Hi, we have a request from a toy importer who supplies one of the big retail chains. The chain beats him down on price every January, so he wants something that stands out on the shelf and that we can keep making a little cheaper. It's a dancing robot speaker: a small astronaut for a child's desk that plays music from a phone over Bluetooth or from a microSD card, and dances to it. It should really step and turn on two legs, swing its arms up in front and lift them out sideways, and have eyes that light up in colours. He plans on 60,000 a year. Our cost, unpacked, should stay under 22 euros.

Standing, it has to fit in 125 wide, 95 deep and 200 mm high, and weigh no more than 400 g. I want 4 hours of music on a charge, and a full battery again within 4 hours from any 5 V USB-C charger. The plug's body is up to 12.5 x 6.5 mm, the card 15 x 11 x 1. A hand should carry a paper flag, 5 g. Children from six up will grab and twist the limbs while they move, and that mustn't break anything. One press has to stop the dance at once. He wants a clean white suit with grey trim: no wires outside, no joint line down the sides of the torso. It must pass EN 71 and EN 62115, and the battery mustn't come out without tools.

We have our own moulding shop with a toolroom, pad printing, spray booths, ultrasonic welding and two assembly lines. Around us are the usual suppliers: die casters, turned parts, springs and wire, stampings, plating, rubber and foam, circuit board assembly, small motors and gearboxes, batteries, textiles and cartons.

---

**Standing on one foot**

The hardest moment is a step, when one ankle carries the robot. The fewest axes that give a real step are two per leg: the ankle rolls the weight over one foot, and the hip swivels the other foot forward. Wheels in the shoes would be cheaper, but they don't step. A third axis per leg costs two more servos and about 18 g.

I set the hips 18.5 mm off the middle and aim for 326 g. One ankle then holds 0.326 x 9.81 x 0.0185 = 0.059 N m. A 9 g hobby servo gives 0.07 N m rated and 0.14 stalled. At the full 400 g it would need 0.073, above the rating, so my real ceiling is 0.07 / (9.81 x 0.0185) = 386 g. That speaks against the third axis too.

The hip has to be able to scrub a foot round. With 3.2 N on rubber at a friction of 0.8 and a mean radius of about 18 mm, that is 0.046 N m, so the same servo does. The rubber pad runs to 5.5 mm from the middle plane, so the body needs little sideways shift before it stands on one foot.

The standing robot's weight must not press on a servo shaft. At the hip an acetal horn turns in a bearing 6.1 mm long in the torso floor, and the floor's collar rests on the horn's plate. At the ankle the servo lies in the leg, shaft forward. Its horn runs in the leg's front wall, and a 3 mm steel pin carries the other end. The leg rolls 25 degrees each way in a well in the shoe. That well is open on the inboard side, because the rolled leg reaches past the shoe's upper edge there.

**Arms that open sideways**

Swinging the arm is easy. An arm of about 13 g with its weight 40 mm out, plus the flag at 60 mm, asks 0.008 N m. I still use the 9 g servo: six equal servos a robot are 360,000 of one part a year, which is our best lever on the 22 euros.

Lifting sideways is harder. The hinge pin sits high in the shoulder, so that the arm opens like a door and keeps one smooth outside. No servo fits there. A 2 g servo, 17 mm tall with its spline, does fit the upper arm, which is 17.6 mm deep inside. Its 12-tooth pinion drives a rack, and a bent 1 mm wire pushes from the rack on a 6.5 mm lever of the shoulder hub. The rack travels 8.36 mm, so the pinion turns 8.36 / 3 rad = 160 degrees for the arm's 80. The lever's effective length over the pinion's 3 mm gives 1.7 to 2.2 times the servo's torque, before friction. I count on 0.025 N m rated against the 0.008 needed.

All eight servos have slip clutches and switch off in a stall, so a twisted or held limb should do their gears no harm.

**One bell over a finished core**

Two torso halves would be the simple moulding, but their joint would run down the sides. So the torso is one bell, open below, lowered over a core that has already been tried. The core is a floor with the hips, cell and port board, and a black chassis with the shoulder servos and main board. A 45 x 37 mm opening in the bell's chest lets us plug in the last leads and drive the backpack's screws. The grey chest panel then hides it. The panel hooks in below and is clamped by the neck, so no screw shows.

**Sound, battery and leads**

Music takes 1.65 W on average, so 4 hours need 6.6 Wh. A cylindrical 18650 cell is 65 mm long bare. The torso is 68.8 - 2 x 1.7 = 65.4 mm wide inside at the hem and narrower above, which leaves no room for a holder or protection. I take a 52 x 34 x 10 pouch of 1.8 Ah, 6.66 Wh, in a walled bay with 1.1 mm to swell.

The torso is then full, so the 36 mm speaker goes into the backpack. Glued to the torso, that becomes its closed chamber.

The USB-C socket and card slot face down between the legs, which leave 15 mm free at the knees, so the plug's thin side goes across. A charging plug switches the servos off, so no knee strikes it. The chest button opens the servo supply directly, without the controller.

With the arms down, no lead shows. The ankle leads rise through curved slots beside the hip bearings, the lift leads pass through the shoulder hubs, and the head's harness rises just in front of the neck's legs.

**Making 60,000**

At this volume steel moulds pay for every plastic piece. Most are ABS, coloured white, grey or black in the granulate, so the trim is separate pieces and nothing is painted. Only the small rim of the chest button is plated. Visor and eye diffusers are polycarbonate. Horns and ankle brackets are acetal, which runs well in ABS and on steel. The shoulder hub is glass-filled nylon, because a neck 6.8 mm wide carries the arm's pin.

Moulding asks for 1 degree of draft on the main walls, so the torso narrows upwards by about 1 mm a side. Shoes, hubs, racks, hands and leg halves each serve left and right from one tool. The arm shells can't, and need four. Push rods are bent wire, the touch pad is blanked copper, and the foam and rubber pads and the gasket are die cut.

**Assembly and service**

1. Floor, port board, hip servos and cell; then the chassis with its main board.
2. Legs, feet and shoulder servos. Plug in and try the core while it stands open.
3. Bell with its backpack, then arms, chest panel and neck.
4. Helmet, closed round the neck plate. A snap-on band hides its two screws.

Each horn goes on with its servo centred, and the controller stores the remaining error. To reach the cell, helmet, neck, panel and arms come off and the bell lifts away: 12 screws, with the legs left on.

**Check**

- Size: met, 113 wide, 84 deep over toes and grille, 178 high, where 125, 95 and 200 mm are allowed.
- Mass: met at 326 g of 400. My sum of the pieces could reach 344 g; that still needs weighing and is also inside the limit.
- Music for 4 hours: 6.66 / 1.65 = 4.0 h, with no margin, so an ageing cell falls short. A cap on loudness must bring the 1.65 W down. To be tested.
- Music from phone or card: the ESP32 controller is there for both; playing from each is to be tested.
- Charge within 4 hours: 1.8 Ah at 0.75 A is 2.4 h, plus the taper at the end. To be tested.
- USB-C plug: met; the floor's recess is 9 x 29 mm for a body of 6.5 x 12.5. The card, 11 x 1 mm, fits its slot of 14.4 x 2.1, but a finger has to push it home between legs 17 mm apart, 15 at the knees; to be tested.
- Stepping, turning and arm movements: the axes and torques are there; the dance is to be tested.
- Lit eyes: met, red, green and blue lamps give seven colours.
- 5 g flag: met for torque, 0.008 against 0.025 N m at the lift. How firmly the fixed claw holds a stick is to be tested.
- Grabbed limbs: clutches and cut-offs are specified against twisting, but a pulled arm or leg hangs on one 1.7 mm screw in a servo's shaft; to be tested. A leg forced past 30 degrees also drags its ankle lead against the end of the floor's slot, so the hip needs an end stop, which isn't in the model yet.
- One press stops the dance: met, the button opens the servo supply.
- White with grey trim, no torso side joint: met.
- No wires outside: met with the arms down, missed with an arm lifted sideways. Its inboard side then faces down, and the lift's lead can be seen from below. Before release a soft flap under the hub must cover it; its drag on the lift, and whether it folds clear of the push rod, have to be tested.
- EN 71 and EN 62115: to be tested. Battery behind screws: met.
- 60,000 a year: the processes suit it, but press hours and assembly time have to be worked out against our shop and two lines.
- 22 euros: not costed. One servo type for six axes, shared moulds and unpainted colours serve it. Before release it needs quotes, servos first, which must also show where each year's saving can come from.

Weak spots that remain:

- With all eight servos working the robot draws 12.5 W, so it dances for about half an hour. Whether that is enough stays open until the importer has been asked.
- If one hip turns while the other rests, the shoes meet at about 27 of the 30 degrees, so I keep the stored steps within 22.
- Eight stalled servos would ask 6 x 0.65 + 2 x 0.3 = 4.5 A of a 2.3 A supply. It sags instead, and the controller starts the servos in turn.

One weak spot I don't accept: it has no balance or edge sensor and can walk off a desk, onto a child's foot. Before release it needs sensors that halt it short of the edge, whichever way it steps; they add to the cost, and whether they stop it in time has to be tested. The model still lacks these sensors, the flap under the shoulder hub and the hip's end stop.

design.py (build123d, millimetres) builds the pieces and their assembly, and ends with product, the parts list, where each made piece names the folder of its shop programs. Its other words: bodies: what moves as one, the first standing still; joins: how the copies of a body hold; joints: a tree, each at 0 in the pose drawn; stops: copies that meet at the end of a range; loops: pins that close a linkage; couples: gears, screws, belts and cables; cables: drawn only; order: each copy with the way it comes from, and how far; show: about six seconds of the product at work; yearly: how many are made in a year; spec: the ratings, loads, sizes and flows of such a product; drives: what moves each axis; tools: tool points with their payload; balances: it walks, flies, swims or balances. Part 1 of 3:

FILE: design.py
"""Dancing astronaut speaker robot: eight servos in moulded shells. It faces -y, and +x is its own left."""

import functools
import math

from build123d import *


# Moulding and screws
DRAFT, RIB_DRAFT, SHUT_OFF = 1.0, 0.6, 3  # on walls, on ribs, and where steel shuts on steel
PLAY = 0.15  # a side, between mouldings that nest
RUN, CLOSE_RUN, PIN_RUN = 0.25, 0.15, 0.05  # across a plain journal, one that carries a limb, and a steel pin of the arm's lift
CRUSH = 0.04  # how far a rib is drawn into what it grips
BIG_SCREW, LONG_SCREW, SMALL_SCREW = (2.0, 8), (2.0, 10), (1.7, 6)  # thread-forming pan heads, diameter and length
BIG_PILOT, BIG_CLEAR, BIG_BOSS, BIG_WELL = 1.6, 2.3, 4.0, 4.4
SMALL_PILOT, SMALL_CLEAR, SMALL_BOSS, SMALL_WELL = 1.35, 2.0, 3.4, 3.6

# Axes
HIP_X, ANKLE_Z = 18.5, 15.5
SHOULDER_Y, SHOULDER_Z = 2, 108
LIFT_X, LIFT_Z = 38.7, 113.8  # the arm opens sideways on a pin under the shoulder patch
HIP_RANGE, ANKLE_RANGE, SWING_BACK, SWING_UP, LIFT_RANGE = 30, 25, 30, 140, 80  # degrees

# Helmet, about the ear axis
HEAD_Z = 150
HEAD_HALF, HEAD_FRONT, HEAD_REAR, HEAD_CROWN, HEAD_CHIN = 30.5, 31.9, 33.7, 28, 31.5
HEAD_FULL, BROW_FULL, JAW_FULL, NAPE_FULL = 2.4, 2.7, 2.45, 2.3  # 2 is an ellipse, more is fuller
HEAD_BASE, HEAD_WALL = -27.8, 1.8
WINDOW_HALF, WINDOW_HIGH, WINDOW_FULL, WINDOW_BEVEL = 26.5, 23.6, 2.75, 1.5
VISOR_SUNK, VISOR_WALL = 0.9, 1.4
BAND_HALF, BAND_PROUD = 8, 1.3  # the band round the back
EAR_R, EAR_TIP_R, EAR_TIP_Y, EAR_TOP_R = 12.5, 3.5, 14.5, 7.6
EAR_BASE, EAR_RIM, EAR_TOP, EAR_WALL = 25.4, 29.8, 33.9, 1.3
EAR_BUTTON_R, EAR_BUTTON_TOP = 6.4, 35

# Torso: its middle profile (y, z), and rows (x, drawn in at the chest, at the top, at the back, lean of the skin)
HEM_Z, TORSO_TOP, TORSO_WALL = 59, 120.2, 1.7
TORSO_PROFILE = [(-35.4, 55), (-34.6, 70), (-33.6, 86), (-32.5, 96), (-30.7, 104), (-28.3, 110), (-25.7, 114), (-21.6, 117.5), (-16.5, 119.5), (-9, 120.2),
                 (0, 120.2), (10, 120.2), (18, 120.2), (23, 120.1), (26, 119.2), (27.2, 116.5), (27.4, 110), (27.8, 90), (28.6, 55)]
TORSO_ROWS = [(0, 0, 0, 0, 0), (13, 0.6, 0, 0.3, 4), (21, 1.8, 0, 0.9, 9), (26, 3.1, 0.1, 1.8, 17), (30, 5, 0.6, 3.7, 30), (32.5, 7.2, 1.6, 6.5, 48), (33.9, 9.4, 2.9, 9.8, 68), (34.4, 11.5, 4.2, 13, 84)]
PANEL_HALF, PANEL_LOW, PANEL_REAR, PANEL_R, PANEL_PROUD, PANEL_BEVEL = 26.2, 73.9, 23, 9, 1.7, 2
CHEST_CENTRE, CHEST_R = (-8, 98), 22  # the curve (y, z) that the panel follows over the shoulders
BUTTON_Y, BUTTON_Z, BUTTON_TILT = -32.7, 103.2, 15
RIM_SIZE, RIM_R, RIM_WIDE = (20, 15), 4.5, 1.2
PACK_Z, PACK_SIZE, PACK_REAR, PACK_R, PACK_WALL = 89.3, (50, 51.4), 44.4, 4.5, 1.6
PACK_PLATE = [(20, 19.9), (38.4, 19.9), (38.4, 10.5), (36.4, 8.2), (36.4, -8.2), (38.4, -10.5), (38.4, -19.9), (20, -19.9)]  # raised plate on each side (y, z)
GRILLE_SIZE, GRILLE_R, GRILLE_Y = (43, 39), 3, (43.6, 45.2)  # on the backpack's rear face

# Arm: rows of the unbent arm (inboard x, z; outboard x, z; half depth; fullness), bent forward at the elbow
ARM_ROWS = [(39.5, 57.5, 56.1, 57.5, 8.1, 3.0), (39.4, 70, 56.4, 70, 8.3, 3.0), (39.2, 82, 56.2, 82, 9.2, 3.1), (38.4, 90.3, 55.1, 90.3, 10, 3.2), (37.5, 93.3, 52.9, 96.6, 10, 3.35),
            (36.4, 95.7, 49.9, 103.7, 10, 3.25), (35, 96.9, 46, 110.6, 9.8, 2.7), (33.4, 97.2, 41.6, 116.3, 9.7, 2.4), (31.8, 97.2, 36, 118, 9.7, 2.3), (30.2, 97.2, 30.2, 118.2, 9.7, 2.3)]
ELBOW_Z, ELBOW_R, ELBOW_BEND = 90.3, 13, 34
ARM_FLAT, ARM_WALL = 34.6, 1.2
PATCH_SIZE, PATCH_PROUD, PATCH_LEAN = (7.8, 7.2), 0.4, 38
CLAW_WIDE, CLAW_THICK, CLAW_LONG = 14.4, 11, 14

# Leg, about the hip axis
LEG_HALF, LEG_DEEP, LEG_Z, LEG_FOOT_R, LEG_EDGE_R, LEG_WALL = 10, 17.5, (7.3, 58.2), 6.4, 5.7, 1.5
KNEE_Z, KNEE_PROUD, KNEE_BAND, KNEE_HIGH, KNEE_FRONT = 41.4, 1, 3.1, 7.9, 20.3
PAD_SIZE, PAD_R, PAD_FRONT, PAD_CROWN = (15, 9), 3.6, 21, 19

# Shoe, about the hip axis: rows (z, inboard x, outboard x, half length, fullness inboard and outboard)
SHOE_ROWS = [(4, -13.6, 30.1, 39, 4.2, 3.6), (9, -13.3, 29.7, 38.6, 4.2, 3.6), (12, -13.1, 29.1, 37.7, 4.3, 3.6), (15, -12.8, 28.1, 35.7, 4.5, 3.6), (18, -12.3, 26.6, 31.3, 5, 3.6),
             (20, -11.8, 25.3, 27.6, 6, 3.7), (22, -11.1, 23.7, 24.9, 7, 3.8), (23.5, -10.5, 21.9, 23.9, 7, 4), (25, -9.9, 19, 23.4, 7, 4.2)]
SOLE_Z, SHOE_WALL = (0.6, 4), 1.6
WELL_X, WELL_HALF, WELL_R, WELL_FLOOR = 16.7, 21.4, 8, 5.4

# Inside the helmet
FACE_Y, FACE_WALL = -15.4, 1.5  # the wall behind the visor
LIP, LIP_HIGH = 0.9, 1.2
HELMET_SCREW_X, HELMET_SCREW_Y, VISOR_SCREW_Z = 18.5, 3, 19
EYE_X, EYE_SIZE, EYE_RING, EYE_LED_Z = 12.8, (7.5, 10.5), 1.5, 4.7
GLINTS = [(-1.9, 4.6, 2.6), (0.7, 2.6, 1.5)]  # x from the eye's middle, z, diameter
MASK_SIZE, MASK_WALL, MASK_FRONT, MASK_FLAT = (24.9, 22), 1.2, -20.5, 24.5  # the flat keeps the gate's stub off the visor
EYE_BOARD, EYE_BOARD_Y, EYE_SCREW_Z = (31.6, 25.4, 1.0), -9, 9.5
EYE_SOCKETS = {"main": (0, -3.6), "left ear": (9.5, -9.8), "right ear": (-9.5, -9.8), "touch": (-8, 9.8)}  # on its back, from its middle
EAR_SEAT, EAR_FLANGE_R, EAR_FLANGE_TOP, EAR_STOP = 24, 13.5, 26.6, 32
EAR_BOARD_R, EAR_BOARD_FLAT, EAR_WIRE_X, EAR_WIRE_Y, SWITCH_BOARD = 10.4, 9, 6.2, 2.5, 1.0
SWITCH_SIDE, SWITCH_BODY, SWITCH_HIGH, SWITCH_TRAVEL = 6, 3, 4.3, 0.3  # 6 x 6 x 4.3 tact switch
BUTTON_PLAY = 0.25  # between a button and its stop, so that no switch is held down
HOOK_X, HOOK_CATCH, HOOK_HALF = 8, 23.5, (1.4, 2.1)  # half widths at tip and root
HOOK_BARB, HOOK_RETURN = 0.5, 0.4  # height and length of the barb's back, which slopes so that the band pulls off
TOUCH_SIZE, TOUCH_R, TOUCH_THICK, TOUCH_Y, TOUCH_Z = (16, 10), 3, 0.2, -6.5, 24.8
NECK_X, NECK_D, NECK_SPIGOT, NECK_PLATE, NECK_LEAD_IN, NECK_SEAT, NECK_WIRE_Y, NECK_WIRE_D = 8.5, 7.2, 4.5, (26, 10, 1.8), 0.4, 124.8, -8.5, 6
NECK_Z = HEAD_Z + HEAD_BASE + HEAD_WALL + 0.04
NECK_DRAW, NECK_SLOT, HELMET_GATE_X = 0.35, (10.4, 4.6), 16.1  # the gap that lets the screws clamp; the slot passes a 6-way plug

# Servos: the output's axis is z, z = 0 is the gear dome's face, and the case reaches along x
SERVO_LONG, SERVO_WIDE, SERVO_HIGH, SERVO_DOME, SERVO_FIT = 23, 12, 22, 4, 0.1  # 9 g class, without ears
SPLINE, SPLINE_LONG, HORN_WEB = (4.8, 4.3, 20), 3, 1.3  # the 9 g class's standard spline: tip, root, teeth
HIP_SERVO_Z, ANKLE_SERVO_Y, SHOULDER_SERVO_X = 63, -13.8, 27
MICRO_LONG, MICRO_WIDE, MICRO_HIGH, MICRO_EDGE, MICRO_SPLINE, MICRO_SPLINE_LONG = 16.2, 8.2, 14.5, 0.5, (3, 2.6, 15), 2.5  # 2 g class, without ears; its spline's tip, root and teeth
LEAD_EXIT = 2  # every servo's lead leaves the end nearest the output, so far above the base
SERVO_TOP = HIP_SERVO_Z + SERVO_DOME + SERVO_HIGH

# Inside the torso
FLOOR_TOP, FLOOR_REAR, DECK_Z, DECK_X, DECK_Y, RIB = 60.7, 26.2, (89.1, 90.9), 30.8, (-18, 9.6), 1.2
TOWER_X, TOWER_Y, TOWER_TOP, TOWER_SEAT = 22, -11.5, 116.4, 117.8  # the shell's two screws, under the chest panel
POST_X, POST_Y, POST_FOOT = 28.3, (-15.5, 6), 62.8
HATCH_SIZE, HATCH_Z, CATCH_X, CATCH_Z = (45, 37.2), 94.4, 7, 74.3  # the opening behind the chest panel, and the notches in its sill
RECESS_R, RECESS_X, HUB_D, BEARING_X = 9.8, 32.3, 10.5, 28.9
HIP_JOURNAL, HIP_COLLAR, HIP_WELL, HIP_PLATE_LONG, HIP_PLATE_Z, LEAD_R, LEAD_SWING = 8.5, 11.4, 5, 17, (55, 56.5), 10.5, 24
HIP_FLOAT = 0.35  # between a hip servo and its seat, so that the horn's screw cannot clamp the floor's bearing
DECK_WINDOW, DECK_WINDOW_Y, PLUG_WAY = (22, 5.6), -9.1, 3.8  # ways for the leads and their plugs
CELL_SIZE, CELL_EDGE_R, CELL_Y, CELL_PAD = (52, 10, 34), 3, 10.6, (36, 4, 2)  # 103450 pouch, 52 long with its protection board
CELL_SWELL, BAY_TOP, BAY_WALL = 1.1, 88, 1.7  # the cell's bay: room to swell at its foot, where it is narrowest
MAIN_BOARD, MAIN_Y, MAIN_Z, MAIN_SCREW, MAIN_CORNER = (52, 49, 1.6), -19, 86, (21.5, 92.6), (18, 12)  # leads pass its two cut corners
REAR_SOCKETS = {"cell": (0, 13.4), "port": (0, 21.6)} | {  # from its middle; these are plugged while the core stands open
    f"{name} {joint}": (side * 13, row) for side, name in ((1, "left"), (-1, "right")) for joint, row in (("ankle", 10.4), ("hip", 16), ("shoulder", 21.6))}
FRONT_SOCKETS = {"head": (13.8, 6), "button": (13, -2), "speaker": (-13, -2), "left lift": (20.5, -2), "right lift": (-20.5, -2)}  # and these through the hatch
PLUG_HIGH, CELL_PLUG_HIGH = 4.2, 7  # PicoBlade 1.25 and JST XH
PORT_BOARD, PORT_X, PORT_Y = (26.4, 28.2, 1.6), -2.4, -4.3
PORT_SOCKET, PORT_TONGUE = (-3.6, 9.4), (15.6, 1.1)  # the tongue brings the card's socket down through the floor, where a fingertip latches the card
USB_Y, USB_MOUTH, CARD_Y, CARD_MOUTH = -12.1, (3.8, 9.5), 1.1, (2.1, 14.4)  # USB-C receptacle, microSD socket
PORT_WELL, PORT_WELL_Y = (9, 29, 0.6), -4.6  # takes a USB-C plug's body, 6.5 x 12.5, and a fingertip at the card
POWER_BOARD, POWER_BOARD_Z, POWER_SCREW_X, POWER_WIRE, RIM_SEAT, RIM_FLANGE, BUTTON_FLANGE = (35, 9, 1.6), -7.2, 14.5, (7.3, 1.5), -2.8, 1.0, (18.8, 15.2)
SPEAKER_D, SPEAKER_RIM, SPEAKER_SEAT, SPEAKER_DEEP, MAGNET_D = 36, 2.6, 39.7, 14, 22
SPEAKER_WIRE_R, SPEAKER_WIRE_HOLE = 14, 2  # its terminals; the only hole in its chamber is stopped with glue round the lead
GASKET_BORE, GASKET_THICK = 30, 2  # squeezed to 1.3
PACK_SCREW, PACK_SEAT_Y, PACK_RIB_Y = (19.3, 10.8), 26.5, 25
GRILLE_HOLE, GRILLE_PITCH, GRILLE_FIELD = 1.2, 3.2, (11, 10)

# Inside arms, legs and shoes
HUB_END, HUB_STEP, HUB_STOP, HUB_NECK, HUB_SLOT = 34.8, 110.65, 39.3, 3.4, (37.9, 0.8)  # step and stop end the arm's lift; half widths of the neck and the lead's slot
LIFT_PIN, LIFT_EYE_R, LIFT_SWEEP, LIFT_LEAN = (2, 12), 1.9, (5.8, 4.4), 20
LEVER, LEVER_ANGLE = 6.5, -120  # from the lift's pin to the push rod's eye on the hub
MODULE, PRESSURE_ANGLE, BACKLASH, PINION_TEETH, PINION_SHIFT, RACK_TEETH = 0.5, 20, 0.05, 12, 0.3, 8
PINION_AT, MICRO_FACE, PINION_WIDE, RACK_WIDE = 23.4, 6.1, 2, 1.7  # down the upper arm from the pin; forward of the seam
RACK_BACK, RACK_LUG, RACK_LUG_FOOT, RACK_END = 5.3, (4, 2.3), 1.4, 12.4  # inboard of the pinion's axis; the lug's length and width; the channel's upper end
ROD_D, ROD_R, ROD_LONG, ROD_LANE, ROD_KINK, ROD_FOOT = 1.0, 1.2, 23.4, (0.65, 4), 30, 5.2  # its lanes at rack and hub lie forward of the seam
ROD_RELIEF = (8, 12)  # down the upper arm: where the flat wall's edge gives way to the rod's upper lane
ARM_SCREWS, ARM_PEG, TANG = ((41.5, 107.9), (47.8, 72.5)), (52.4, 80.5), (7, 17, 1.6)
LEG_SCREW, LEG_PEG, PAD_BACK, PAD_PEG_X = (7, 52), (6.4, 36.5), 18, 3.5
ANKLE_JOURNAL, ANKLE_PIN, ANKLE_PLATE_Y, ANKLE_PLATE, ANKLE_SCREW_X = 7.6, (3, 8), (17.8, 21.2), (15, 5.6), 4.8
LEAD_WINDOW = (4, 8.8, 11)  # for the ankle's lead, under the leg: half width, front edge, top
SOLE_SCREWS, SOLE_PAD, SOLE_PAD_R = [(x, y) for x in (-1, 17.5) for y in (-29.5, 29.5)], (39, 51, 1.0), 8
SOLE_X = 6.5  # the pad reaches the sole's inboard edge, on which the robot rocks

CUT, KEEP, ASIDE = Mode.SUBTRACT, Mode.INTERSECT, Mode.PRIVATE
UP, DOWN, FORE, AFT = Vector(0, 0, 1), Vector(0, 0, -1), Vector(0, -1, 0), Vector(0, 1, 0)
SIDES = (1, -1)
FAR = 200


# ---------------------------------------------------------------- Sketching aids

def sin(degrees):
    return math.sin(math.radians(degrees))


def cos(degrees):
    return math.cos(math.radians(degrees))


def tan(degrees):
    return math.tan(math.radians(degrees))


def front_plane(y, z=0):
    """Sketch plane square to y: its x is x, its y is z, and it looks forward."""
    return Plane((0, y, z), x_dir=(1, 0, 0), z_dir=FORE)


def block(x=(-FAR, FAR), y=(-FAR, FAR), z=(-FAR, FAR)):
    """The room between two values on each axis."""
    x, y, z = sorted(x), sorted(y), sorted(z)
    return Solid.make_box(x[1] - x[0], y[1] - y[0], z[1] - z[0], Plane((x[0], y[0], z[0])))


def pin(at, way, d, length):
    return Solid.make_cylinder(d / 2, length, Plane(at, z_dir=way))


def boss(tip, way, d, length, draft=RIB_DRAFT):
    """A drafted post or core pin, d across at its tip, which widens along way toward its root."""
    return Solid.make_cone(d / 2, d / 2 + length * tan(draft), length, Plane(tip, z_dir=way))


def pilot(mouth, way, d, depth):
    """A drafted hole for a thread-forming screw, d across at half its depth."""
    return boss(Vector(mouth) + Vector(way) * depth, -Vector(way), d - depth * tan(RIB_DRAFT), depth)


def lead_in(mouth, way, d, size=0.4):
    """The chamfer at the mouth of a bore that runs along way."""
    return Solid.make_cone(d / 2 + size, d / 2, size, Plane(mouth, z_dir=way))


def rib(x, y, z, axis="z", draft=RIB_DRAFT):
    """A drafted wall or pocket. Along axis its range runs from tip to root; the other two ranges hold at the tip."""
    spans = {"x": x, "y": y, "z": z}
    tip, root = spans.pop(axis)
    (u, (u0, u1)), (v, (v0, v1)) = ((name, sorted(span)) for name, span in spans.items())
    ends = []
    for level, more in ((tip, 0), (root, abs(root - tip) * tan(draft))):
        corners = [{axis: level, u: a, v: b} for a, b in ((u0 - more, v0 - more), (u1 + more, v0 - more), (u1 + more, v1 + more), (u0 - more, v1 + more))]
        ends.append(Wire.make_polygon([(c["x"], c["y"], c["z"]) for c in corners]))
    return Solid.make_loft(ends, ruled=True)


def bead(foot, out, way, length):
    """A crush rib in a servo's pocket. Its foot is on the case at the pocket's floor; out points into the wall, way toward the pocket's mouth."""
    return Solid.make_cone(0.5, 0.5 - length * tan(RIB_DRAFT), length, Plane(Vector(foot) + Vector(out) * (0.5 - CRUSH), z_dir=way))


def squircle(angle, fullness):
    """A point of the unit superellipse."""
    reach = (abs(cos(angle)) ** fullness + abs(sin(angle)) ** fullness) ** (-1 / fullness)
    return reach * cos(angle), reach * sin(angle)


def closed_curve(points):
    return Wire([Edge.make_spline(points, periodic=True, parameters=list(range(len(points) + 1)))])


def oval_points(half_x, half_y, fullness, count=32, start=-90):
    return [(half_x * u, half_y * v) for u, v in (squircle(start + 360 * k / count, fullness) for k in range(count))]


def oval(plane, half_x, half_y, fullness):
    return Face(closed_curve([plane.from_local_coords(p) for p in oval_points(half_x, half_y, fullness)]))


def rounded(plane, size, r, inset=0, at=(0, 0)):
    """A rounded rectangle, drawn in all round by inset."""
    with BuildSketch(mode=ASIDE) as outline:
        with Locations(at):
            RectangleRounded(size[0] - 2 * inset, size[1] - 2 * inset, max(r - inset, 0.3))
    return plane * outline.face()


def faired(rows, count, step):
    """count rows at even steps, on curves through the given rows that never overshoot them."""
    steps = [step(a, b) for a, b in zip(rows, rows[1:])]
    rates = [[(v - u) / h for u, v in zip(a, b)] for a, b, h in zip(rows, rows[1:], steps)]
    slopes = [rates[0], *([2 * p * q / (p + q) if p * q > 0 else 0 for p, q in zip(a, b)] for a, b in zip(rates, rates[1:])), rates[-1]]
    out = []
    for i in range(count):
        s, k = i * sum(steps) / (count - 1), 0
        while k < len(steps) - 1 and s > steps[k]:
            s, k = s - steps[k], k + 1
        t, h = s / steps[k], steps[k]
        out.append([(1 + 2 * t) * (1 - t) ** 2 * a + t * (1 - t) ** 2 * h * p + t * t * (3 - 2 * t) * b + t * t * (t - 1) * h * q
                    for a, b, p, q in zip(rows[k], rows[k + 1], slopes[k], slopes[k + 1])])
    return out


def draped(rays, skin):
    """The points at which rays first meet a skin."""
    return [skin.find_intersection_points(ray)[0][0] for ray in rays]


# ---------------------------------------------------------------- Skins: each gives the outside, or a surface that lies inset deep under it

@functools.cache
def helmet_skin(inset=0.0):
    sections = []
    for k in range(-8, 9):
        size, across = squircle(9.5 * k, HEAD_FULL)
        points = []
        for angle in (-90 + 11.25 * j for j in range(32)):
            front, upper = cos(angle) < 0, sin(angle) > 0
            u, v = squircle(angle, (BROW_FULL if upper else JAW_FULL) if front else NAPE_FULL)
            points.append((across * (HEAD_HALF - inset), u * size * ((HEAD_FRONT if front else HEAD_REAR) - inset), v * size * ((HEAD_CROWN if upper else HEAD_CHIN) - inset)))
        sections.append(closed_curve(points))
    return Solid.make_loft(sections)


@functools.cache
def torso_skin(inset=0.0):
    profile = [Vector(0, *p) for p in faired(TORSO_PROFILE, 2 * len(TORSO_PROFILE) - 1, lambda a, b: 1)]
    run = [0]
    for a, b in zip(profile, profile[1:]):
        run.append(run[-1] + (b - a).length)
    rows = [(-x, chest, top, back, -lean) for x, chest, top, back, lean in TORSO_ROWS[:0:-1]] + TORSO_ROWS
    low, sections = profile[0].Z, []
    for x, chest, top, back, lean in faired(rows, 27, lambda a, b: math.dist(a[:2], b[:2]) ** 0.8):
        line = [Vector(0, p.Y + chest * min(max((5 - p.Y) / 21, 0), 1) - back * min(max((p.Y - 2) / 21, 0), 1), p.Z - top * (p.Z - low) / (TORSO_TOP - low)) for p in profile]
        points = []
        for k, p in enumerate(line):
            along = (line[min(k + 1, len(line) - 1)] - p).normalized() if k == 0 else (p - line[k - 1]).normalized()
            along = along + (line[k + 1] - p).normalized() if 0 < k < len(line) - 1 else along
            p = p + along.normalized().cross(Vector(1, 0, 0)) * inset * cos(lean)
            points.append(Vector(x * (1 - (p.Z - HEM_Z) * tan(DRAFT) / TORSO_ROWS[-1][0]) - inset * sin(lean), p.Y, p.Z))
        sections.append(Wire([Edge.make_spline(points, parameters=run), Edge.make_line(points[-1], points[0])]))
    return Solid.make_loft(sections)


def arm_plane(z):
    """The cross-section that lies at height z of the unbent arm; its normal points up the arm."""
    along = max(ELBOW_Z - z, 0)
    bend = min(math.degrees(along / ELBOW_R), ELBOW_BEND)
    beyond = along - ELBOW_R * math.radians(bend)
    y = SHOULDER_Y - ELBOW_R * (1 - cos(bend)) - beyond * sin(bend)
    return Plane((0, y, max(z, ELBOW_Z) - ELBOW_R * sin(bend) - beyond * cos(bend)), x_dir=(1, 0, 0), z_dir=(0, sin(bend), cos(bend)))


@functools.cache
def arm_skin(inset=0.0):
    rows = faired(ARM_ROWS, 28, lambda a, b: math.dist((a[0] + a[2], a[1] + a[3]), (b[0] + b[2], b[1] + b[3])))
    sections = []
    for x0, z0, x1, z1, half, fullness in rows:
        plane, across = arm_plane((z0 + z1) / 2), Vector(x1 - x0, 0, z1 - z0)
        points = [Vector((x0 + x1) / 2, v, 0) + across.normalized() * u for u, v in oval_points(across.length / 2 - inset, half - inset, fullness, 24, 135)]
        sections.append(closed_curve([plane.from_local_coords(p) for p in points]))
    if inset > 0:
        sections[0] = sections[0].moved(Location(arm_plane(0).z_dir * -inset))
    return Solid.make_loft(sections)


def shoe_section(z, x0, x1, half, full_in, full_out, inset=0.0):
    spots = [squircle(angle, full_in if cos(angle) < 0 else full_out) for angle in (180 + 7.5 * k for k in range(48))]
    return Face(closed_curve([((x0 + x1) / 2 + u * ((x1 - x0) / 2 - inset), v * (half - inset), z) for u, v in spots]))


@functools.cache
def shoe_skin(inset=0.0):
    rows = faired(SHOE_ROWS, 16, lambda a, b: math.dist(a[:4], b[:4]))
    sections = []
    for k, (z, *sizes, full_in, full_out) in enumerate(rows):
        below, above = rows[max(k - 1, 0)], rows[min(k + 1, len(rows) - 1)]
        x0, x1, half = (size - way * inset * math.hypot(1, (b - a) / (above[0] - below[0])) for size, way, a, b in zip(sizes, (-1, 1, 1), below[1:], above[1:]))
        sections.append(shoe_section(z - inset * (k == 0), x0, x1, half, full_in, full_out).outer_wire())
    return Solid.make_loft(sections)


def window(y, more=0.0):
    return oval(front_plane(y), WINDOW_HALF + more, WINDOW_HIGH + more, WINDOW_FULL)


@functools.cache
def window_recess(floor):
    """The visor's recess in the helmet, with the bevel round its mouth."""
    edge, crest = (draped([Axis((x, -FAR, z), AFT) for x, z in oval_points(WINDOW_HALF + more, WINDOW_HIGH + more, WINDOW_FULL)], helmet_skin(depth))
                   for more, depth in ((0.1, VISOR_SUNK), (WINDOW_BEVEL, -0.3)))
    return Solid.make_loft([window(floor).outer_wire(), closed_curve(edge), closed_curve(crest), window(-45, 4).outer_wire()], ruled=True)


def chest_ray(x, s):
    """The line square onto the torso at x, s along the chest from the panel's lower edge: up the front, round the shoulder, along the top."""
    (y, z), quarter = CHEST_CENTRE, CHEST_R * math.pi / 2
    past = s - (z - PANEL_LOW)
    turn = 90 * min(max(past / quarter, 0), 1)
    out = Vector(0, -cos(turn), sin(turn))
    return Axis(Vector(x, y + max(past - quarter, 0), z + min(past, 0)) + out * 60, -out)


@functools.cache
def panel_trim():
    """What cuts the chest panel's outline, with its bevel, from the torso's skin."""
    length = CHEST_CENTRE[1] - PANEL_LOW + CHEST_R * math.pi / 2 + PANEL_REAR - CHEST_CENTRE[0]
    outline = rounded(Plane.XY, (2 * PANEL_HALF, length), PANEL_R).outer_wire()
    spots = [outline.position_at(k / 72) for k in range(72)]
    edge, crest = (draped([chest_ray(p.X * (1 - inset / PANEL_HALF), length / 2 + p.Y * (1 - 2 * inset / length)) for p in spots], torso_skin(depth))
                   for inset, depth in ((0, -1), (1.3 * PANEL_BEVEL, -1.9)))
    view = Plane((0, 0, 0), z_dir=(0, -1, 1))
    under, over = ([p + view.z_dir * (level - p.dot(view.z_dir)) for p in ring] for ring, level in ((edge, 60), (crest, 130)))
    return Solid.make_loft([closed_curve(ring) for ring in (under, edge, crest, over)], ruled=True)


def teardrop(z, r=EAR_R, tip_r=EAR_TIP_R, tip_y=EAR_TIP_Y, inset=0.0):
    """The ear's outline; its tip points aft."""
    r, tip_r, lean = r - inset, tip_r - inset, math.degrees(math.asin((r - tip_r) / tip_y))
    big, small = ([Vector(s * size * cos(lean), y + size * sin(lean), z) for s in SIDES] for size, y in ((r, 0), (tip_r, tip_y)))
    return Face(Wire([Edge.make_three_point_arc(big[1], (0, -r, z), big[0]), Edge.make_line(big[0], small[0]),
                      Edge.make_three_point_arc(small[0], (0, tip_y + tip_r, z), small[1]), Edge.make_line(small[1], big[1])]))


def leg_outline(way, inset=0.0):
    with BuildSketch(mode=ASIDE) as outline:
        with Locations((0, sum(LEG_Z) / 2)):
            Rectangle(2 * (LEG_HALF - inset), LEG_Z[1] - LEG_Z[0] - 2 * inset)
        fillet(outline.vertices().group_by(Axis.Y)[0], LEG_FOOT_R - inset)
    return Plane((0, 0, 0), x_dir=(-way, 0, 0), z_dir=(0, way, 0)) * outline.face()


@functools.cache
def leg_skin(way, inset=0.0):
    """The front (-1) or rear (1) half of a leg, without its knee."""
    with BuildPart(mode=ASIDE) as leg:
        extrude(leg_outline(way, inset), LEG_DEEP - inset, taper=DRAFT)
        end = leg.faces().sort_by(Axis((0, 0, 0), (0, way, 0)))[-1]
        fillet(end.edges().sort_by(Axis.Z)[:-1], LEG_EDGE_R - inset)
    return leg.part


def knee_outline(y, half, band, high):
    corners = [Vector(s * half, y, KNEE_Z + t * band) for s, t in ((1, 1), (-1, 1), (-1, -1), (1, -1))]
    return Face(Wire([Edge.make_three_point_arc(corners[0], (0, y, KNEE_Z + high), corners[1]), Edge.make_line(corners[1], corners[2]),
                      Edge.make_three_point_arc(corners[2], (0, y, KNEE_Z - high), corners[3]), Edge.make_line(corners[3], corners[0])]))


@functools.cache
def knee_cap():
    """The band round the leg's front half, which swells to the knee."""
    half = LEG_HALF + KNEE_PROUD
    with BuildPart(mode=ASIDE) as knee:
        loft([knee_outline(0, half, KNEE_BAND, KNEE_HIGH), knee_outline(-17, half - 0.3, KNEE_BAND - 0.3, KNEE_HIGH - 0.3), knee_outline(-21, half - 0.4, 1.5, 5.2)], ruled=True)
        with BuildSketch(Plane.XY.offset(KNEE_Z)):
            with BuildLine():
                Polyline((0, -KNEE_FRONT), (0, 1), (half + 1.5, 1), (half + 1.5, -9))
                Spline((half + 1.5, -9), (half - 0.4, -15.6), (7.5, -19.3), (0, -KNEE_FRONT), tangents=((0, -1), (-1, 0)))
            make_face()
        revolve(axis=Axis((0, 0, KNEE_Z), AFT), mode=KEEP)
    return knee.part


@functools.cache
def knee_band():
    """The band round the leg's rear half."""
    with BuildPart(mode=ASIDE) as band:
        plans = []
        for rise, proud in ((-KNEE_BAND - 1.3, -0.4), (-KNEE_BAND, KNEE_PROUD), (KNEE_BAND, KNEE_PROUD), (KNEE_BAND + 1.3, -0.4)):
            with BuildSketch(Plane.XY.offset(KNEE_Z + rise), mode=ASIDE) as plan:
                Trapezoid(2 * (LEG_HALF + proud), LEG_DEEP + proud, 90 - DRAFT, align=(Align.CENTER, Align.MIN))
                fillet(plan.vertices().group_by(Axis.Y)[-1], LEG_EDGE_R + proud)
            plans.append(plan.sketch.face())
        loft(plans, ruled=True)
    return band.part


@functools.cache
def arm_outside():
    """The left arm in one, with its shoulder patch."""
    lean = Vector(sin(PATCH_LEAN), 0, cos(PATCH_LEAN))
    with BuildPart(mode=ASIDE) as patch:
        add(arm_skin(-PATCH_PROUD))
        extrude(oval(Plane((36.6, SHOULDER_Y, 110.6), x_dir=AFT, z_dir=lean), *PATCH_SIZE, 2.2), 12, dir=lean, mode=KEEP)
    with BuildPart(mode=ASIDE) as arm:
        add([arm_skin(), patch.part])
    return arm.part


def shoe_well(more=0.0):
    """The well in which the leg rolls; it is open on the inboard side."""
    floor = WELL_FLOOR - 2 * more
    return [rounded(Plane.XY.offset(z), (60, 2 * WELL_HALF), WELL_R, -more - (z - WELL_FLOOR) * tan(RIB_DRAFT), (WELL_X - 30, 0)) for z in (floor, 30)]


@functools.cache
def pack_skin(inset=0.0):
    with BuildPart(mode=ASIDE) as pack:
        extrude(rounded(Plane((0, 20, PACK_Z), x_dir=(-1, 0, 0), z_dir=AFT), PACK_SIZE, PACK_R, inset - 0.3), PACK_REAR - inset - 20, taper=DRAFT)
        fillet(pack.faces().sort_by(Axis.Y)[-1].edges(), PACK_R - 1.2 - inset)
    return pack.part


# ---------------------------------------------------------------- Head

def on_ear(side):
    """From the ear's own frame, whose z points out of the helmet, to the helmet's."""
    return Rot(0, 90 * side, 0)


def seam(inset):
    """The helmet's outline at its seam."""
    spots = [squircle(-90 + 7.5 * k, HEAD_FULL) for k in range(48)]
    return Face(closed_curve([(u * (HEAD_HALF - inset), 0, v * ((HEAD_CROWN if v > 0 else HEAD_CHIN) - inset)) for u, v in spots]))


@functools.cache
def ear_pocket(way, side):
    """The half of an ear's seat, with the groove for its flange, that lies in the front (-1) or rear (1) shell."""
    with BuildPart(mode=ASIDE) as pocket:
        extrude(teardrop(EAR_SEAT + 0.6, inset=-PLAY), 30, dir=UP)
        add(pin((0, 0, EAR_SEAT + 0.6), UP, 2 * (EAR_FLANGE_R + PLAY), EAR_FLANGE_TOP + PLAY - EAR_SEAT - 0.6))
        add(rib((-20, 20), (0, 30 * way), (EAR_SEAT, EAR_BASE - 0.2), "y"), mode=CUT)
        add(block(y=(0, -way * FAR)), mode=CUT)
    return on_ear(side) * pocket.part


def helmet_half(way, inside):
    """A helmet shell with its flat base, ear seats and neck notches; inside: the walls and bosses that stand in it."""
    with BuildPart(mode=ASIDE) as room:
        add(helmet_skin(HEAD_WALL))
        add(block(y=(0.5 * -way, -way * FAR)), mode=CUT)
        add(rib((-40, 40), (-way, 40 * way), (-40, HEAD_BASE + HEAD_WALL), "y"), mode=CUT)
        add([rib((side * EAR_SEAT, side * 40), (-way, 30 * way), (-15.3, 15.3), "y") for side in SIDES], mode=CUT)
        add(inside, mode=CUT)
    with BuildPart(mode=ASIDE) as shell:
        add(helmet_skin())
        add([block(y=(0, -way * FAR)), rib((-40, 40), (0, 40 * way), (-40, HEAD_BASE), "y")], mode=CUT)
        add(room.part, mode=CUT)
        add([ear_pocket(way, side) for side in SIDES], mode=CUT)
        add([pin((side * NECK_X, 0, HEAD_BASE - 1), UP, NECK_D + 2 * PLAY, 4) for side in SIDES], mode=CUT)
    return shell.part


def harness_notch():
    """The way for the head's harness through the helmet's base."""
    r = NECK_WIRE_D / 2
    return Solid.extrude(teardrop(HEAD_BASE - 1, r - NECK_WIRE_Y * sin(SHUT_OFF), r, -NECK_WIRE_Y), UP * 4).rotate(Axis.Z, 180)


def make_helmet_front():
    back, flat = FACE_Y + FACE_WALL, rib((-20, 20), (1, -30), (TOUCH_Z + 0.01, 40), "y")  # the flat takes the touch pad
    posts = [boss((side * HELMET_SCREW_X, HELMET_SCREW_Y + 0.6, 0), FORE, BIG_BOSS, HELMET_SCREW_Y + 1 - back) for side in SIDES]
    with BuildPart(mode=ASIDE) as rebate:
        extrude(seam(LIP - 0.05), LIP_HIGH + 0.2, dir=FORE)
        add(block(z=(-15.8, 15.8)), mode=CUT)
        add(block(z=(-40, HEAD_BASE + 3.3)), mode=CUT)
    with BuildPart() as front:
        add(helmet_half(-1, [block(y=(back, -40)), flat, *(boss((0, EYE_BOARD_Y, side * EYE_SCREW_Z), FORE, SMALL_BOSS, 6) for side in SIDES)]))
        add([window_recess(FACE_Y), *rebate.solids()], mode=CUT)
        add(posts)
        add([pilot((side * HELMET_SCREW_X, HELMET_SCREW_Y + 0.6, 0), FORE, BIG_PILOT, 8) for side in SIDES], mode=CUT)
        add([pilot((0, EYE_BOARD_Y, side * EYE_SCREW_Z), FORE, SMALL_PILOT, 5.6) for side in SIDES], mode=CUT)
        with BuildSketch(front_plane(back)):
            with Locations([(side * EYE_X, row * EYE_LED_Z) for side in SIDES for row in SIDES]):
                Circle(3.9)
            with Locations([(0, side * VISOR_SCREW_Z) for side in SIDES]):
                Circle(BIG_CLEAR / 2)
        extrude(amount=FACE_WALL, mode=CUT)
        add(harness_notch(), mode=CUT)
    return front.part


def helmet_wells():
    return [boss((side * HELMET_SCREW_X, HELMET_SCREW_Y + 2, 0), AFT, BIG_WELL, 30) for side in SIDES]


def hook_slots():
    return [rib((side * HOOK_X - HOOK_HALF[1] - PLAY, side * HOOK_X + HOOK_HALF[1] + PLAY), (34, HOOK_CATCH - 1), (row * 6, row * (BAND_HALF - 0.05)), "y") for side in SIDES for row in SIDES]


def hook_widths():
    return [rib((side * HOOK_X - HOOK_HALF[0], side * HOOK_X + HOOK_HALF[0]), (HOOK_CATCH - 2.1, 34), (-10, 10), "y", SHUT_OFF) for side in SIDES]


def make_helmet_rear():
    inside = []
    for side in SIDES:
        inside.append(boss((side * HELMET_SCREW_X, HELMET_SCREW_Y, 0), AFT, BIG_WELL + 2.6, 28))
        inside += [rib((side * HOOK_X - 3.3, side * HOOK_X + 3.3), (HOOK_CATCH, 40), (row * 7, row * (BAND_HALF + 1.2)), "y") for row in SIDES]  # catches for the band
    with BuildPart(mode=ASIDE) as lip:
        extrude(seam(LIP + 0.05) - seam(HEAD_WALL - 0.05), LIP_HIGH, dir=FORE)
        add([block(z=(-16, 16)), block(z=(-40, HEAD_BASE + 3.5))], mode=CUT)
    with BuildPart() as rear:
        add([helmet_half(1, inside), *lip.solids()])
        add([*helmet_wells(), *hook_slots()], mode=CUT)
        for side in SIDES:
            at = (side * HELMET_SCREW_X, HELMET_SCREW_Y, 0)
            add([pin(at, AFT, BIG_CLEAR, 2), pin(at, AFT, BIG_BOSS + 0.2, 0.6)], mode=CUT)
            add([rib((side * (EAR_SEAT - 1), side * (EAR_BASE + 0.5)), (6, -1), (row * EAR_WIRE_X - 1.6, row * EAR_WIRE_X + 1.6), "y") for row in SIDES], mode=CUT)
    return rear.part


def make_helmet_band():
    """Clips over the helmet's two screws, and is prised off at one end."""
    catch, edge = HOOK_CATCH - 0.1, BAND_HALF - 0.02
    with BuildPart(mode=ASIDE) as hooks:
        with BuildSketch(Plane.YZ):
            Polygon((33.1, edge - 1.25), (33.1, edge - 0.15), (catch, edge), (catch - HOOK_RETURN, edge + HOOK_BARB), (catch - 0.7, edge + HOOK_BARB),
                    (catch - 1.9, edge - 0.2), (catch - 1.9, edge - 0.9), align=None)
            mirror(about=Plane.XZ)
        extrude(amount=20, both=True)
        add(hook_widths(), mode=KEEP)
    with BuildPart() as band:
        add(helmet_skin(-BAND_PROUD))
        add(rib((-40, 40), (36, 11), (-BAND_HALF + 0.2, BAND_HALF - 0.2), "y", DRAFT), mode=KEEP)
        add(helmet_skin(-0.05), mode=CUT)
        for side in SIDES:
            extrude(on_ear(side) * teardrop(20, inset=-PLAY), 20, dir=(side, 0, 0), mode=CUT)
        add(hooks.solids())
    return band.part


def visor_side(inset, y, length):
    return Solid.make_loft([window(y, -inset).outer_wire(), window(y - length, -inset - length * tan(DRAFT)).outer_wire()], ruled=True)


def make_visor():
    seat = FACE_Y - MASK_WALL
    with BuildPart(mode=ASIDE) as room:
        add(helmet_skin(VISOR_SUNK + VISOR_WALL))
        add(visor_side(PLAY + 1.2, FACE_Y + 1, 20), mode=KEEP)
        add([boss((0, seat, side * VISOR_SCREW_Z), FORE, BIG_BOSS, 12) for side in SIDES], mode=CUT)
    with BuildPart() as visor:
        add(helmet_skin(VISOR_SUNK))
        add(visor_side(PLAY, FACE_Y - 0.1, 20), mode=KEEP)
        add(room.part, mode=CUT)
        add([pilot((0, seat, side * VISOR_SCREW_Z), FORE, BIG_PILOT + 0.1, 6.2) for side in SIDES], mode=CUT)
    return visor.part


def eye(plane, inset=0.0, at=0):
    with BuildSketch(mode=ASIDE) as outline:
        with Locations((at, 0)):
            Ellipse(EYE_SIZE[0] - inset, EYE_SIZE[1] - inset)
    return plane * outline.face()


def make_eye_mask():
    """Black plate behind the visor; each eye's light leaves by two arcs and two glints."""
    face, seat = MASK_FRONT + MASK_WALL, FACE_Y - MASK_WALL
    with BuildPart() as mask:
        extrude(oval(front_plane(FACE_Y), *MASK_SIZE, WINDOW_FULL), MASK_WALL, dir=FORE)
        add(block(x=(MASK_FLAT, FAR)), mode=CUT)
        for side in SIDES:
            x = side * EYE_X
            loft([eye(front_plane(seat), -1.4, x), eye(front_plane(MASK_FRONT), -1.3, x)])
            loft([eye(front_plane(FACE_Y), -0.25, x), eye(front_plane(face), -0.15, x)], mode=CUT)
            with BuildSketch(front_plane(face)):
                add(eye(Plane.XY, 0, x))
                add(eye(Plane.XY, EYE_RING, x), mode=CUT)
                with Locations((x, 0)):
                    Rectangle(1.4, 30, mode=CUT)
                for across, up, d in GLINTS:
                    with Locations((x + side * across, up)):
                        Circle(d / 2)
            extrude(amount=MASK_WALL, mode=CUT)
        add([pin((0, FACE_Y, side * VISOR_SCREW_Z), FORE, BIG_CLEAR, MASK_WALL) for side in SIDES], mode=CUT)
    return mask.part


def make_eye_diffuser():
    high = FACE_Y - MASK_FRONT - MASK_WALL - 0.05
    with BuildPart() as cup:
        loft([eye(Plane.XY, -0.1), eye(Plane.XY.offset(high))])
        loft([eye(Plane.XY, 1.1), eye(Plane.XY.offset(high - 1.2), 1.2)], mode=CUT)
    return cup.part


def make_eye_board():
    with BuildPart() as board:
        with BuildSketch():
            RectangleRounded(*EYE_BOARD[:2], 2)
            with Locations([(0, side * EYE_SCREW_Z) for side in SIDES]):
                Circle(1.1, mode=CUT)
        extrude(amount=EYE_BOARD[2])
    return board.part


def make_ear():
    board_top = EAR_BASE + SWITCH_BOARD + 0.05
    with BuildPart(mode=ASIDE) as room:
        loft([teardrop(EAR_BASE, inset=EAR_WALL), teardrop(EAR_RIM - 0.6, inset=EAR_WALL + 0.1), teardrop(EAR_STOP, 7.9, 7.8, 0.2)], ruled=True)
        for angle in (-30, 90, 210):  # ribs that hold the switch board down
            add(Rot(0, 0, angle + 180) * rib((8.4, 20), (-0.5, 0.5), (board_top, 35)), mode=CUT)
        add([rib((-3, 3), (-EAR_BOARD_FLAT - PLAY, -20), (EAR_BASE, 35)), rib((-8, 8), (EAR_BOARD_R + PLAY, EAR_BOARD_R + PLAY + 1), (EAR_BASE, 35))], mode=CUT)  # and stop it fore and aft
    with BuildPart() as ear:
        loft([teardrop(EAR_BASE), teardrop(EAR_RIM, inset=0.1), teardrop(EAR_TOP, EAR_TOP_R, EAR_TOP_R - 0.1, 0.2)], ruled=True)
        add(pin((0, 0, EAR_BASE), UP, 2 * EAR_FLANGE_R, EAR_FLANGE_TOP - EAR_BASE))
        add([room.part, pin((0, 0, EAR_STOP), UP, 2 * (EAR_BUTTON_R + RUN), 3)], mode=CUT)
    return ear.part


def make_ear_button():
    stem, edge, stop = EAR_BASE + SWITCH_BOARD + SWITCH_HIGH, EAR_TOP - 0.2, EAR_STOP - BUTTON_PLAY
    with BuildPart() as button:
        with BuildSketch(Plane.XZ):
            with BuildLine():
                Polyline((EAR_BUTTON_R, edge), (EAR_BUTTON_R, stop), (7.4, stop), (7.4, stop - 1), (5.2, stop - 1), (5.15, edge - 0.9), (1.3, EAR_BUTTON_TOP - 1.5), (1.25, stem), (0, stem), (0, EAR_BUTTON_TOP))
                TangentArc((0, EAR_BUTTON_TOP), (EAR_BUTTON_R, edge), tangent=(1, 0))
            make_face()
        revolve(axis=Axis.Z)
    return button.part


def make_ear_board():
    with BuildPart() as board:
        with BuildSketch():
            Circle(EAR_BOARD_R)
            with Locations((0, -EAR_BOARD_FLAT)):
                Rectangle(30, 5, align=(Align.CENTER, Align.MAX), mode=CUT)
        extrude(amount=SWITCH_BOARD)
    return board.part


def make_touch_pad():
    with BuildPart() as pad:
        extrude(rounded(Plane.XY, TOUCH_SIZE, TOUCH_R), TOUCH_THICK)
    return pad.part


def make_neck():
    """Two legs, screwed to the torso, clamp the chest panel; the helmet's halves wedge under the plate. z = 0 is the plate's underside."""
    shoulder, tip = HEAD_Z + HEAD_BASE - NECK_Z, TORSO_TOP + NECK_DRAW - NECK_Z
    with BuildPart() as neck:
        extrude(rounded(Plane.XY, NECK_PLATE[:2], 4), NECK_PLATE[2])
        chamfer(neck.edges().group_by(Axis.Z)[0], NECK_LEAD_IN)
        for side in SIDES:
            add([boss((side * NECK_X, 0, shoulder), UP, NECK_D, -shoulder), boss((side * NECK_X, 0, tip), UP, NECK_SPIGOT, shoulder - tip, 3)])
        with Locations([(side * NECK_X, 0, NECK_PLATE[2]) for side in SIDES]):
            CounterBoreHole(BIG_CLEAR / 2, BIG_WELL / 2, NECK_Z + NECK_PLATE[2] - NECK_SEAT)
    return neck.part


# ---------------------------------------------------------------- Torso

BUTTON_PLANE = Plane((0, BUTTON_Y, BUTTON_Z), x_dir=(1, 0, 0), z_dir=(0, -cos(BUTTON_TILT), sin(BUTTON_TILT)))
PACK_SCREWS = [(side * PACK_SCREW[0], PACK_Z + row * PACK_SCREW[1]) for side in SIDES for row in SIDES]
TOWERS = [(side * TOWER_X, TOWER_Y) for side in SIDES]
POSTS = [(side * POST_X, y) for side in SIDES for y in POST_Y]
CELL_TOP = FLOOR_TOP + CELL_SIZE[2]


def hatch():
    opening = Solid.make_loft([rounded(front_plane(y, HATCH_Z), HATCH_SIZE, 3, inset).outer_wire() for y, inset in ((-18, 0.25), (-60, -0.5))], ruled=True)
    return opening + [rib((side * CATCH_X - 2.65, side * CATCH_X + 2.65), (-30, -60), (CATCH_Z - 0.1, 80), "y") for side in SIDES]


def shoulder_bore(side):
    """The hub's bearing, and the recess into which the arm's top edge tips."""
    mouth, out = Vector(side * RECESS_X, SHOULDER_Y, SHOULDER_Z), Vector(side, 0, 0)
    return [pin((side * (BEARING_X - 1), SHOULDER_Y, SHOULDER_Z), out, HUB_D + CLOSE_RUN, 30), lead_in(mouth, -out, HUB_D + CLOSE_RUN, 0.3), boss(mouth, out, 2 * RECESS_R, 30, 3)]


def back_holes():
    """For the speaker's lead, and the backpack's screws with the seats of the grille's legs."""
    screws = [pin((x, y, z), AFT, d, 40) for x, z in PACK_SCREWS for y, d in ((23.5, BIG_CLEAR), (PACK_SEAT_Y, BIG_BOSS + 0.2))]
    return [pin((0, 23.5, PACK_Z + SPEAKER_WIRE_R), AFT, SPEAKER_WIRE_HOLE, 40), *screws]


def tower_wells():
    return [boss((x, y, TOWER_SEAT), UP, BIG_WELL, 4) for x, y in TOWERS]


def neck_holes(d, more=0.0, way=UP):
    """For the neck's two legs or screws, and the head's harness."""
    low = Vector(0, 0, TORSO_TOP + 1) - way * 8
    slot = rounded(Plane(low + AFT * NECK_WIRE_Y, x_dir=(1, 0, 0), z_dir=way), NECK_SLOT, 1.2, -more)
    return [*(pin(low + (side * NECK_X, 0, 0), way, d, 12) for side in SIDES), Solid.extrude(slot, way * 12)]


def collar_holes():
    """The holes lean with the panel's mould; two dimples clear the helmet's gate marks."""
    dimples = [Solid.make_cone(1.2, 2.2, 1.6, Plane((side * HELMET_GATE_X, 0, TORSO_TOP + 1.2))) for side in SIDES]
    return neck_holes(NECK_SPIGOT + 0.8, 0.25, BUTTON_PLANE.y_dir) + dimples


def make_torso_shell():
    """A bell that goes over the finished core. Its back is the front wall of the speaker's chamber."""
    top, backing, half = TORSO_TOP + 1, RECESS_R + 1.1, SERVO_WIDE / 2
    with BuildPart(mode=ASIDE) as room:
        add(torso_skin(TORSO_WALL))
        add([boss((x, y, TOWER_TOP - 0.8), UP, BIG_WELL + 2.4, 6) for x, y in TOWERS], mode=CUT)
        for side in SIDES:
            add(boss((side * NECK_X, 0, SHOULDER_Z + half + 0.5), UP, BIG_BOSS, 6), mode=CUT)
            bearing = [rib((side * x, side * 36), (SHOULDER_Y - reach, SHOULDER_Y + reach), (SHOULDER_Z - reach, top)) for x, reach in ((31.2, backing), (30.4, 6.8), (BEARING_X, 6.8))]
            bearing[2] -= rib((side * 27, side * 37), (SHOULDER_Y - 3, SHOULDER_Y + 3), (SHOULDER_Z, 95))  # passes the servo's spline, and then the lift's plug
            add(bearing, mode=CUT)
            servo = rib((0, side * 25), (SHOULDER_Y - half, SHOULDER_Y + half), (SHOULDER_Z + half + SERVO_FIT, SHOULDER_Z), draft=5)
            add([rib((side * x - RIB / 2, side * x + RIB / 2), (SHOULDER_Y - half - 1.6, SHOULDER_Y + half + 1.6), (SHOULDER_Z + 2, top)) - servo for x in (14.5, 20)], mode=CUT)  # forks over the shoulder servo
            add([rib((side * 14, side * (14 + RIB)), (CELL_Y + 2.5, 30), (CELL_TOP + 0.7 * CELL_PAD[2], top)),  # presses the cell's pad
                 rib((side * (PACK_SCREW[0] - 2.4), side * (PACK_SCREW[0] + 2.4)), (PACK_RIB_Y, 30), (PACK_Z - PACK_SCREW[1] - 2.5, top))], mode=CUT)  # seat of the backpack's screws
    with BuildPart() as shell:
        add(torso_skin())
        add([room.part, block(z=(0, HEM_Z))], mode=CUT)
        add([hatch(), *back_holes(), *neck_holes(BIG_PILOT), *tower_wells()], mode=CUT)
        for side in SIDES:
            add(shoulder_bore(side), mode=CUT)
        for x, y in TOWERS:
            add([pin((x, y, TOWER_TOP), UP, BIG_CLEAR, 2), pin((x, y, TOWER_TOP), DOWN, BIG_BOSS + 0.2, 1), lead_in((x, y, TOWER_TOP - 0.8), UP, BIG_BOSS + 0.2)], mode=CUT)
    return shell.part

def sill_y():
    """Just behind the torso's wall, where the chest panel hooks in."""
    return draped([Axis((CATCH_X + 2.5, -FAR, CATCH_Z), AFT)], torso_skin(TORSO_WALL))[0].Y + PLAY


def sill_gaps(behind):
    """Under each hook, leaning with the panel's mould; behind: how far it reaches past the torso's wall."""
    return [Solid.extrude(rounded(Plane.XY.offset(CATCH_Z), (6, 2.15 + behind), 0.3, 0, (side * CATCH_X, sill_y() + (behind - 2.15) / 2)), BUTTON_PLANE.y_dir * -20) for side in SIDES]


def make_chest_panel():
    """Hooks over the hatch's sill, and is clamped under the helmet."""
    sill, inner = CATCH_Z, sill_y()
    with BuildPart() as panel:
        add(torso_skin(-PANEL_PROUD))
        add(panel_trim(), mode=KEEP)
        add(block(y=(PANEL_REAR + 1.5, FAR)), mode=CUT)
        add(torso_skin(-0.05), mode=CUT)
        add(Solid.make_cone(17, 13.5, 1.3, Plane((0, 0, HEAD_Z + HEAD_BASE - 1.3))))
        add([*collar_holes(), *sill_gaps(0)], mode=CUT)
        extrude(rounded(BUTTON_PLANE.offset(RIM_SEAT), RIM_SIZE, RIM_R, -1.4), 1.5)
        extrude(rounded(BUTTON_PLANE.offset(RIM_SEAT), RIM_SIZE, RIM_R, -0.1), 5, mode=CUT)
        for side in SIDES:
            at = (side * POWER_SCREW_X, 0, POWER_BOARD_Z)
            add(BUTTON_PLANE * boss(at, UP, SMALL_BOSS, 5.7))
            add(BUTTON_PLANE * pilot(at, UP, SMALL_PILOT, 5.55), mode=CUT)
            with BuildSketch(Plane.YZ.offset(side * CATCH_X)):
                Polygon((inner - 2.4, sill), (inner, sill), (inner + 0.1, sill - 0.9), (inner + 1.3, sill - 0.9), (inner + 1.3, sill + 1), (inner - 2.4, sill + 2.3), align=None)
            extrude(amount=2.5, both=True)
    return panel.part


def make_button_rim():
    back = RIM_SEAT - 0.05 - RIM_FLANGE
    with BuildPart() as rim:
        extrude(rounded(Plane.XY.offset(back), RIM_SIZE, RIM_R), 0.1 - back, taper=RIB_DRAFT)
        chamfer(rim.edges().group_by(Axis.Z)[-1], 0.4)
        extrude(rounded(Plane.XY.offset(back), RIM_SIZE, RIM_R, -1.1), RIM_FLANGE)
        extrude(rounded(Plane.XY.offset(back), RIM_SIZE, RIM_R, RIM_WIDE), 5, taper=RIB_DRAFT, mode=CUT)
        add([rib((side * 9.7, side * 10.9), (-2.8, 2.8), (POWER_BOARD_Z, back)) for side in SIDES])  # feet on the switch board
    return rim.part


def make_power_button():
    back, stem = RIM_SEAT - 0.05 - RIM_FLANGE - BUTTON_PLAY, POWER_BOARD_Z + SWITCH_HIGH
    with BuildPart() as button:
        extrude(rounded(Plane.XY.offset(back - 1), RIM_SIZE, RIM_R, RIM_WIDE + 0.2), 1.2 - back, taper=RIB_DRAFT)
        fillet(button.edges().group_by(Axis.Z)[-1], 0.6)
        extrude(rounded(Plane.XY.offset(back - 1), BUTTON_FLANGE, RIM_R - 1), 1)
        extrude(rounded(Plane.XY.offset(back - 1), RIM_SIZE, RIM_R, RIM_WIDE + 1.4), -back - 0.2, taper=RIB_DRAFT, mode=CUT)
        add(boss((0, 0, stem), UP, 2.4, 2))
    return button.part


def make_power_board():
    with BuildPart() as board:
        with BuildSketch():
            RectangleRounded(*POWER_BOARD[:2], 1.5)
            with Locations([(side * POWER_SCREW_X, 0) for side in SIDES]):
                Circle(1.1, mode=CUT)
        extrude(amount=POWER_BOARD[2])
    return board.part


def sleeve_bores():
    return [boss((x, 24, z), AFT, BIG_BOSS + 0.1, 21) for x, z in PACK_SCREWS]


def make_backpack():
    """The speaker's closed chamber: a bead of glue seals it to the torso's back, another the speaker's rim."""
    rear = Plane((0, GRILLE_Y[0], PACK_Z), x_dir=(-1, 0, 0), z_dir=AFT)
    with BuildPart(mode=ASIDE) as plates:
        with BuildSketch(Plane.YZ.offset(-30)):
            with Locations((0, PACK_Z)):
                outline = Polygon(*[(y, z + math.copysign((38.4 - y) * tan(DRAFT), z) * (y < 30)) for y, z in PACK_PLATE[::-1]], align=None)
            fillet([v for v in outline.vertices() if v.X > 30 and abs(v.Y - PACK_Z) > 15], 2.2)
        extrude(amount=60)
        add(rib((-PACK_SIZE[0] / 2 - 0.5, PACK_SIZE[0] / 2 + 0.5), (40, 20), (0, FAR), "y", DRAFT), mode=KEEP)
    with BuildPart(mode=ASIDE) as room:
        add(pack_skin(PACK_WALL))
        add([block(y=(GRILLE_Y[0] - 1.4, FAR)), boss((0, SPEAKER_SEAT - 1.4, PACK_Z), AFT, SPEAKER_D + 2.8, 6, DRAFT)], mode=CUT)
        add([boss((x, 24, z), AFT, BIG_BOSS + 2, 20) for x, z in PACK_SCREWS], mode=CUT)  # sleeves keep the grille's legs out of the chamber
    with BuildPart() as pack:
        add([pack_skin(), plates.part])
        add([room.part, torso_skin(-0.05)], mode=CUT)
        extrude(rounded(rear, GRILLE_SIZE, GRILLE_R, -PLAY), 2, mode=CUT)
        add([boss((0, SPEAKER_SEAT, PACK_Z), AFT, SPEAKER_D + 0.3, 5, DRAFT), pin((0, SPEAKER_SEAT, PACK_Z), FORE, SPEAKER_D - 3, 2)], mode=CUT)
        add(sleeve_bores(), mode=CUT)
    return pack.part


def make_speaker_grille():
    """Its four legs take the screws that clamp speaker and backpack to the torso. z = 0 is its inner face."""
    leg = GRILLE_Y[0] - PACK_SEAT_Y
    feet = [(x, z - PACK_Z) for x, z in PACK_SCREWS]
    holes = [(i * GRILLE_PITCH / 2, j * GRILLE_PITCH / 2) for i in range(-GRILLE_FIELD[0], GRILLE_FIELD[0] + 1) for j in range(-GRILLE_FIELD[1], GRILLE_FIELD[1] + 1) if (i + j) % 2]
    with BuildPart() as grille:
        extrude(rounded(Plane.XY, GRILLE_SIZE, GRILLE_R), GRILLE_Y[1] - GRILLE_Y[0])
        chamfer(grille.edges().group_by(Axis.Z)[-1], 0.5)
        with BuildSketch():
            with Locations([at for at in holes if min(math.dist(at, foot) for foot in feet) > 3.2]):
                Circle(GRILLE_HOLE / 2)
        extrude(amount=2, mode=CUT)
        add([boss((x, y, -leg), UP, BIG_BOSS - 0.2, leg) for x, y in feet])
        add([pilot((x, y, -leg), UP, BIG_PILOT, 10) for x, y in feet], mode=CUT)
    return grille.part


def make_speaker_gasket():
    with BuildPart() as gasket:
        with BuildSketch():
            Circle(SPEAKER_D / 2)
            Circle(GASKET_BORE / 2, mode=CUT)
        extrude(amount=GASKET_THICK)
    return gasket.part


def make_cell_pad():
    with BuildPart() as pad:
        extrude(rounded(Plane.XY, CELL_PAD[:2], 1), CELL_PAD[2])
    return pad.part


def main_board_pilots():
    return [pin((side * MAIN_SCREW[0], MAIN_Y - 20, MAIN_SCREW[1]), AFT, SMALL_PILOT, 25.2) for side in SIDES]
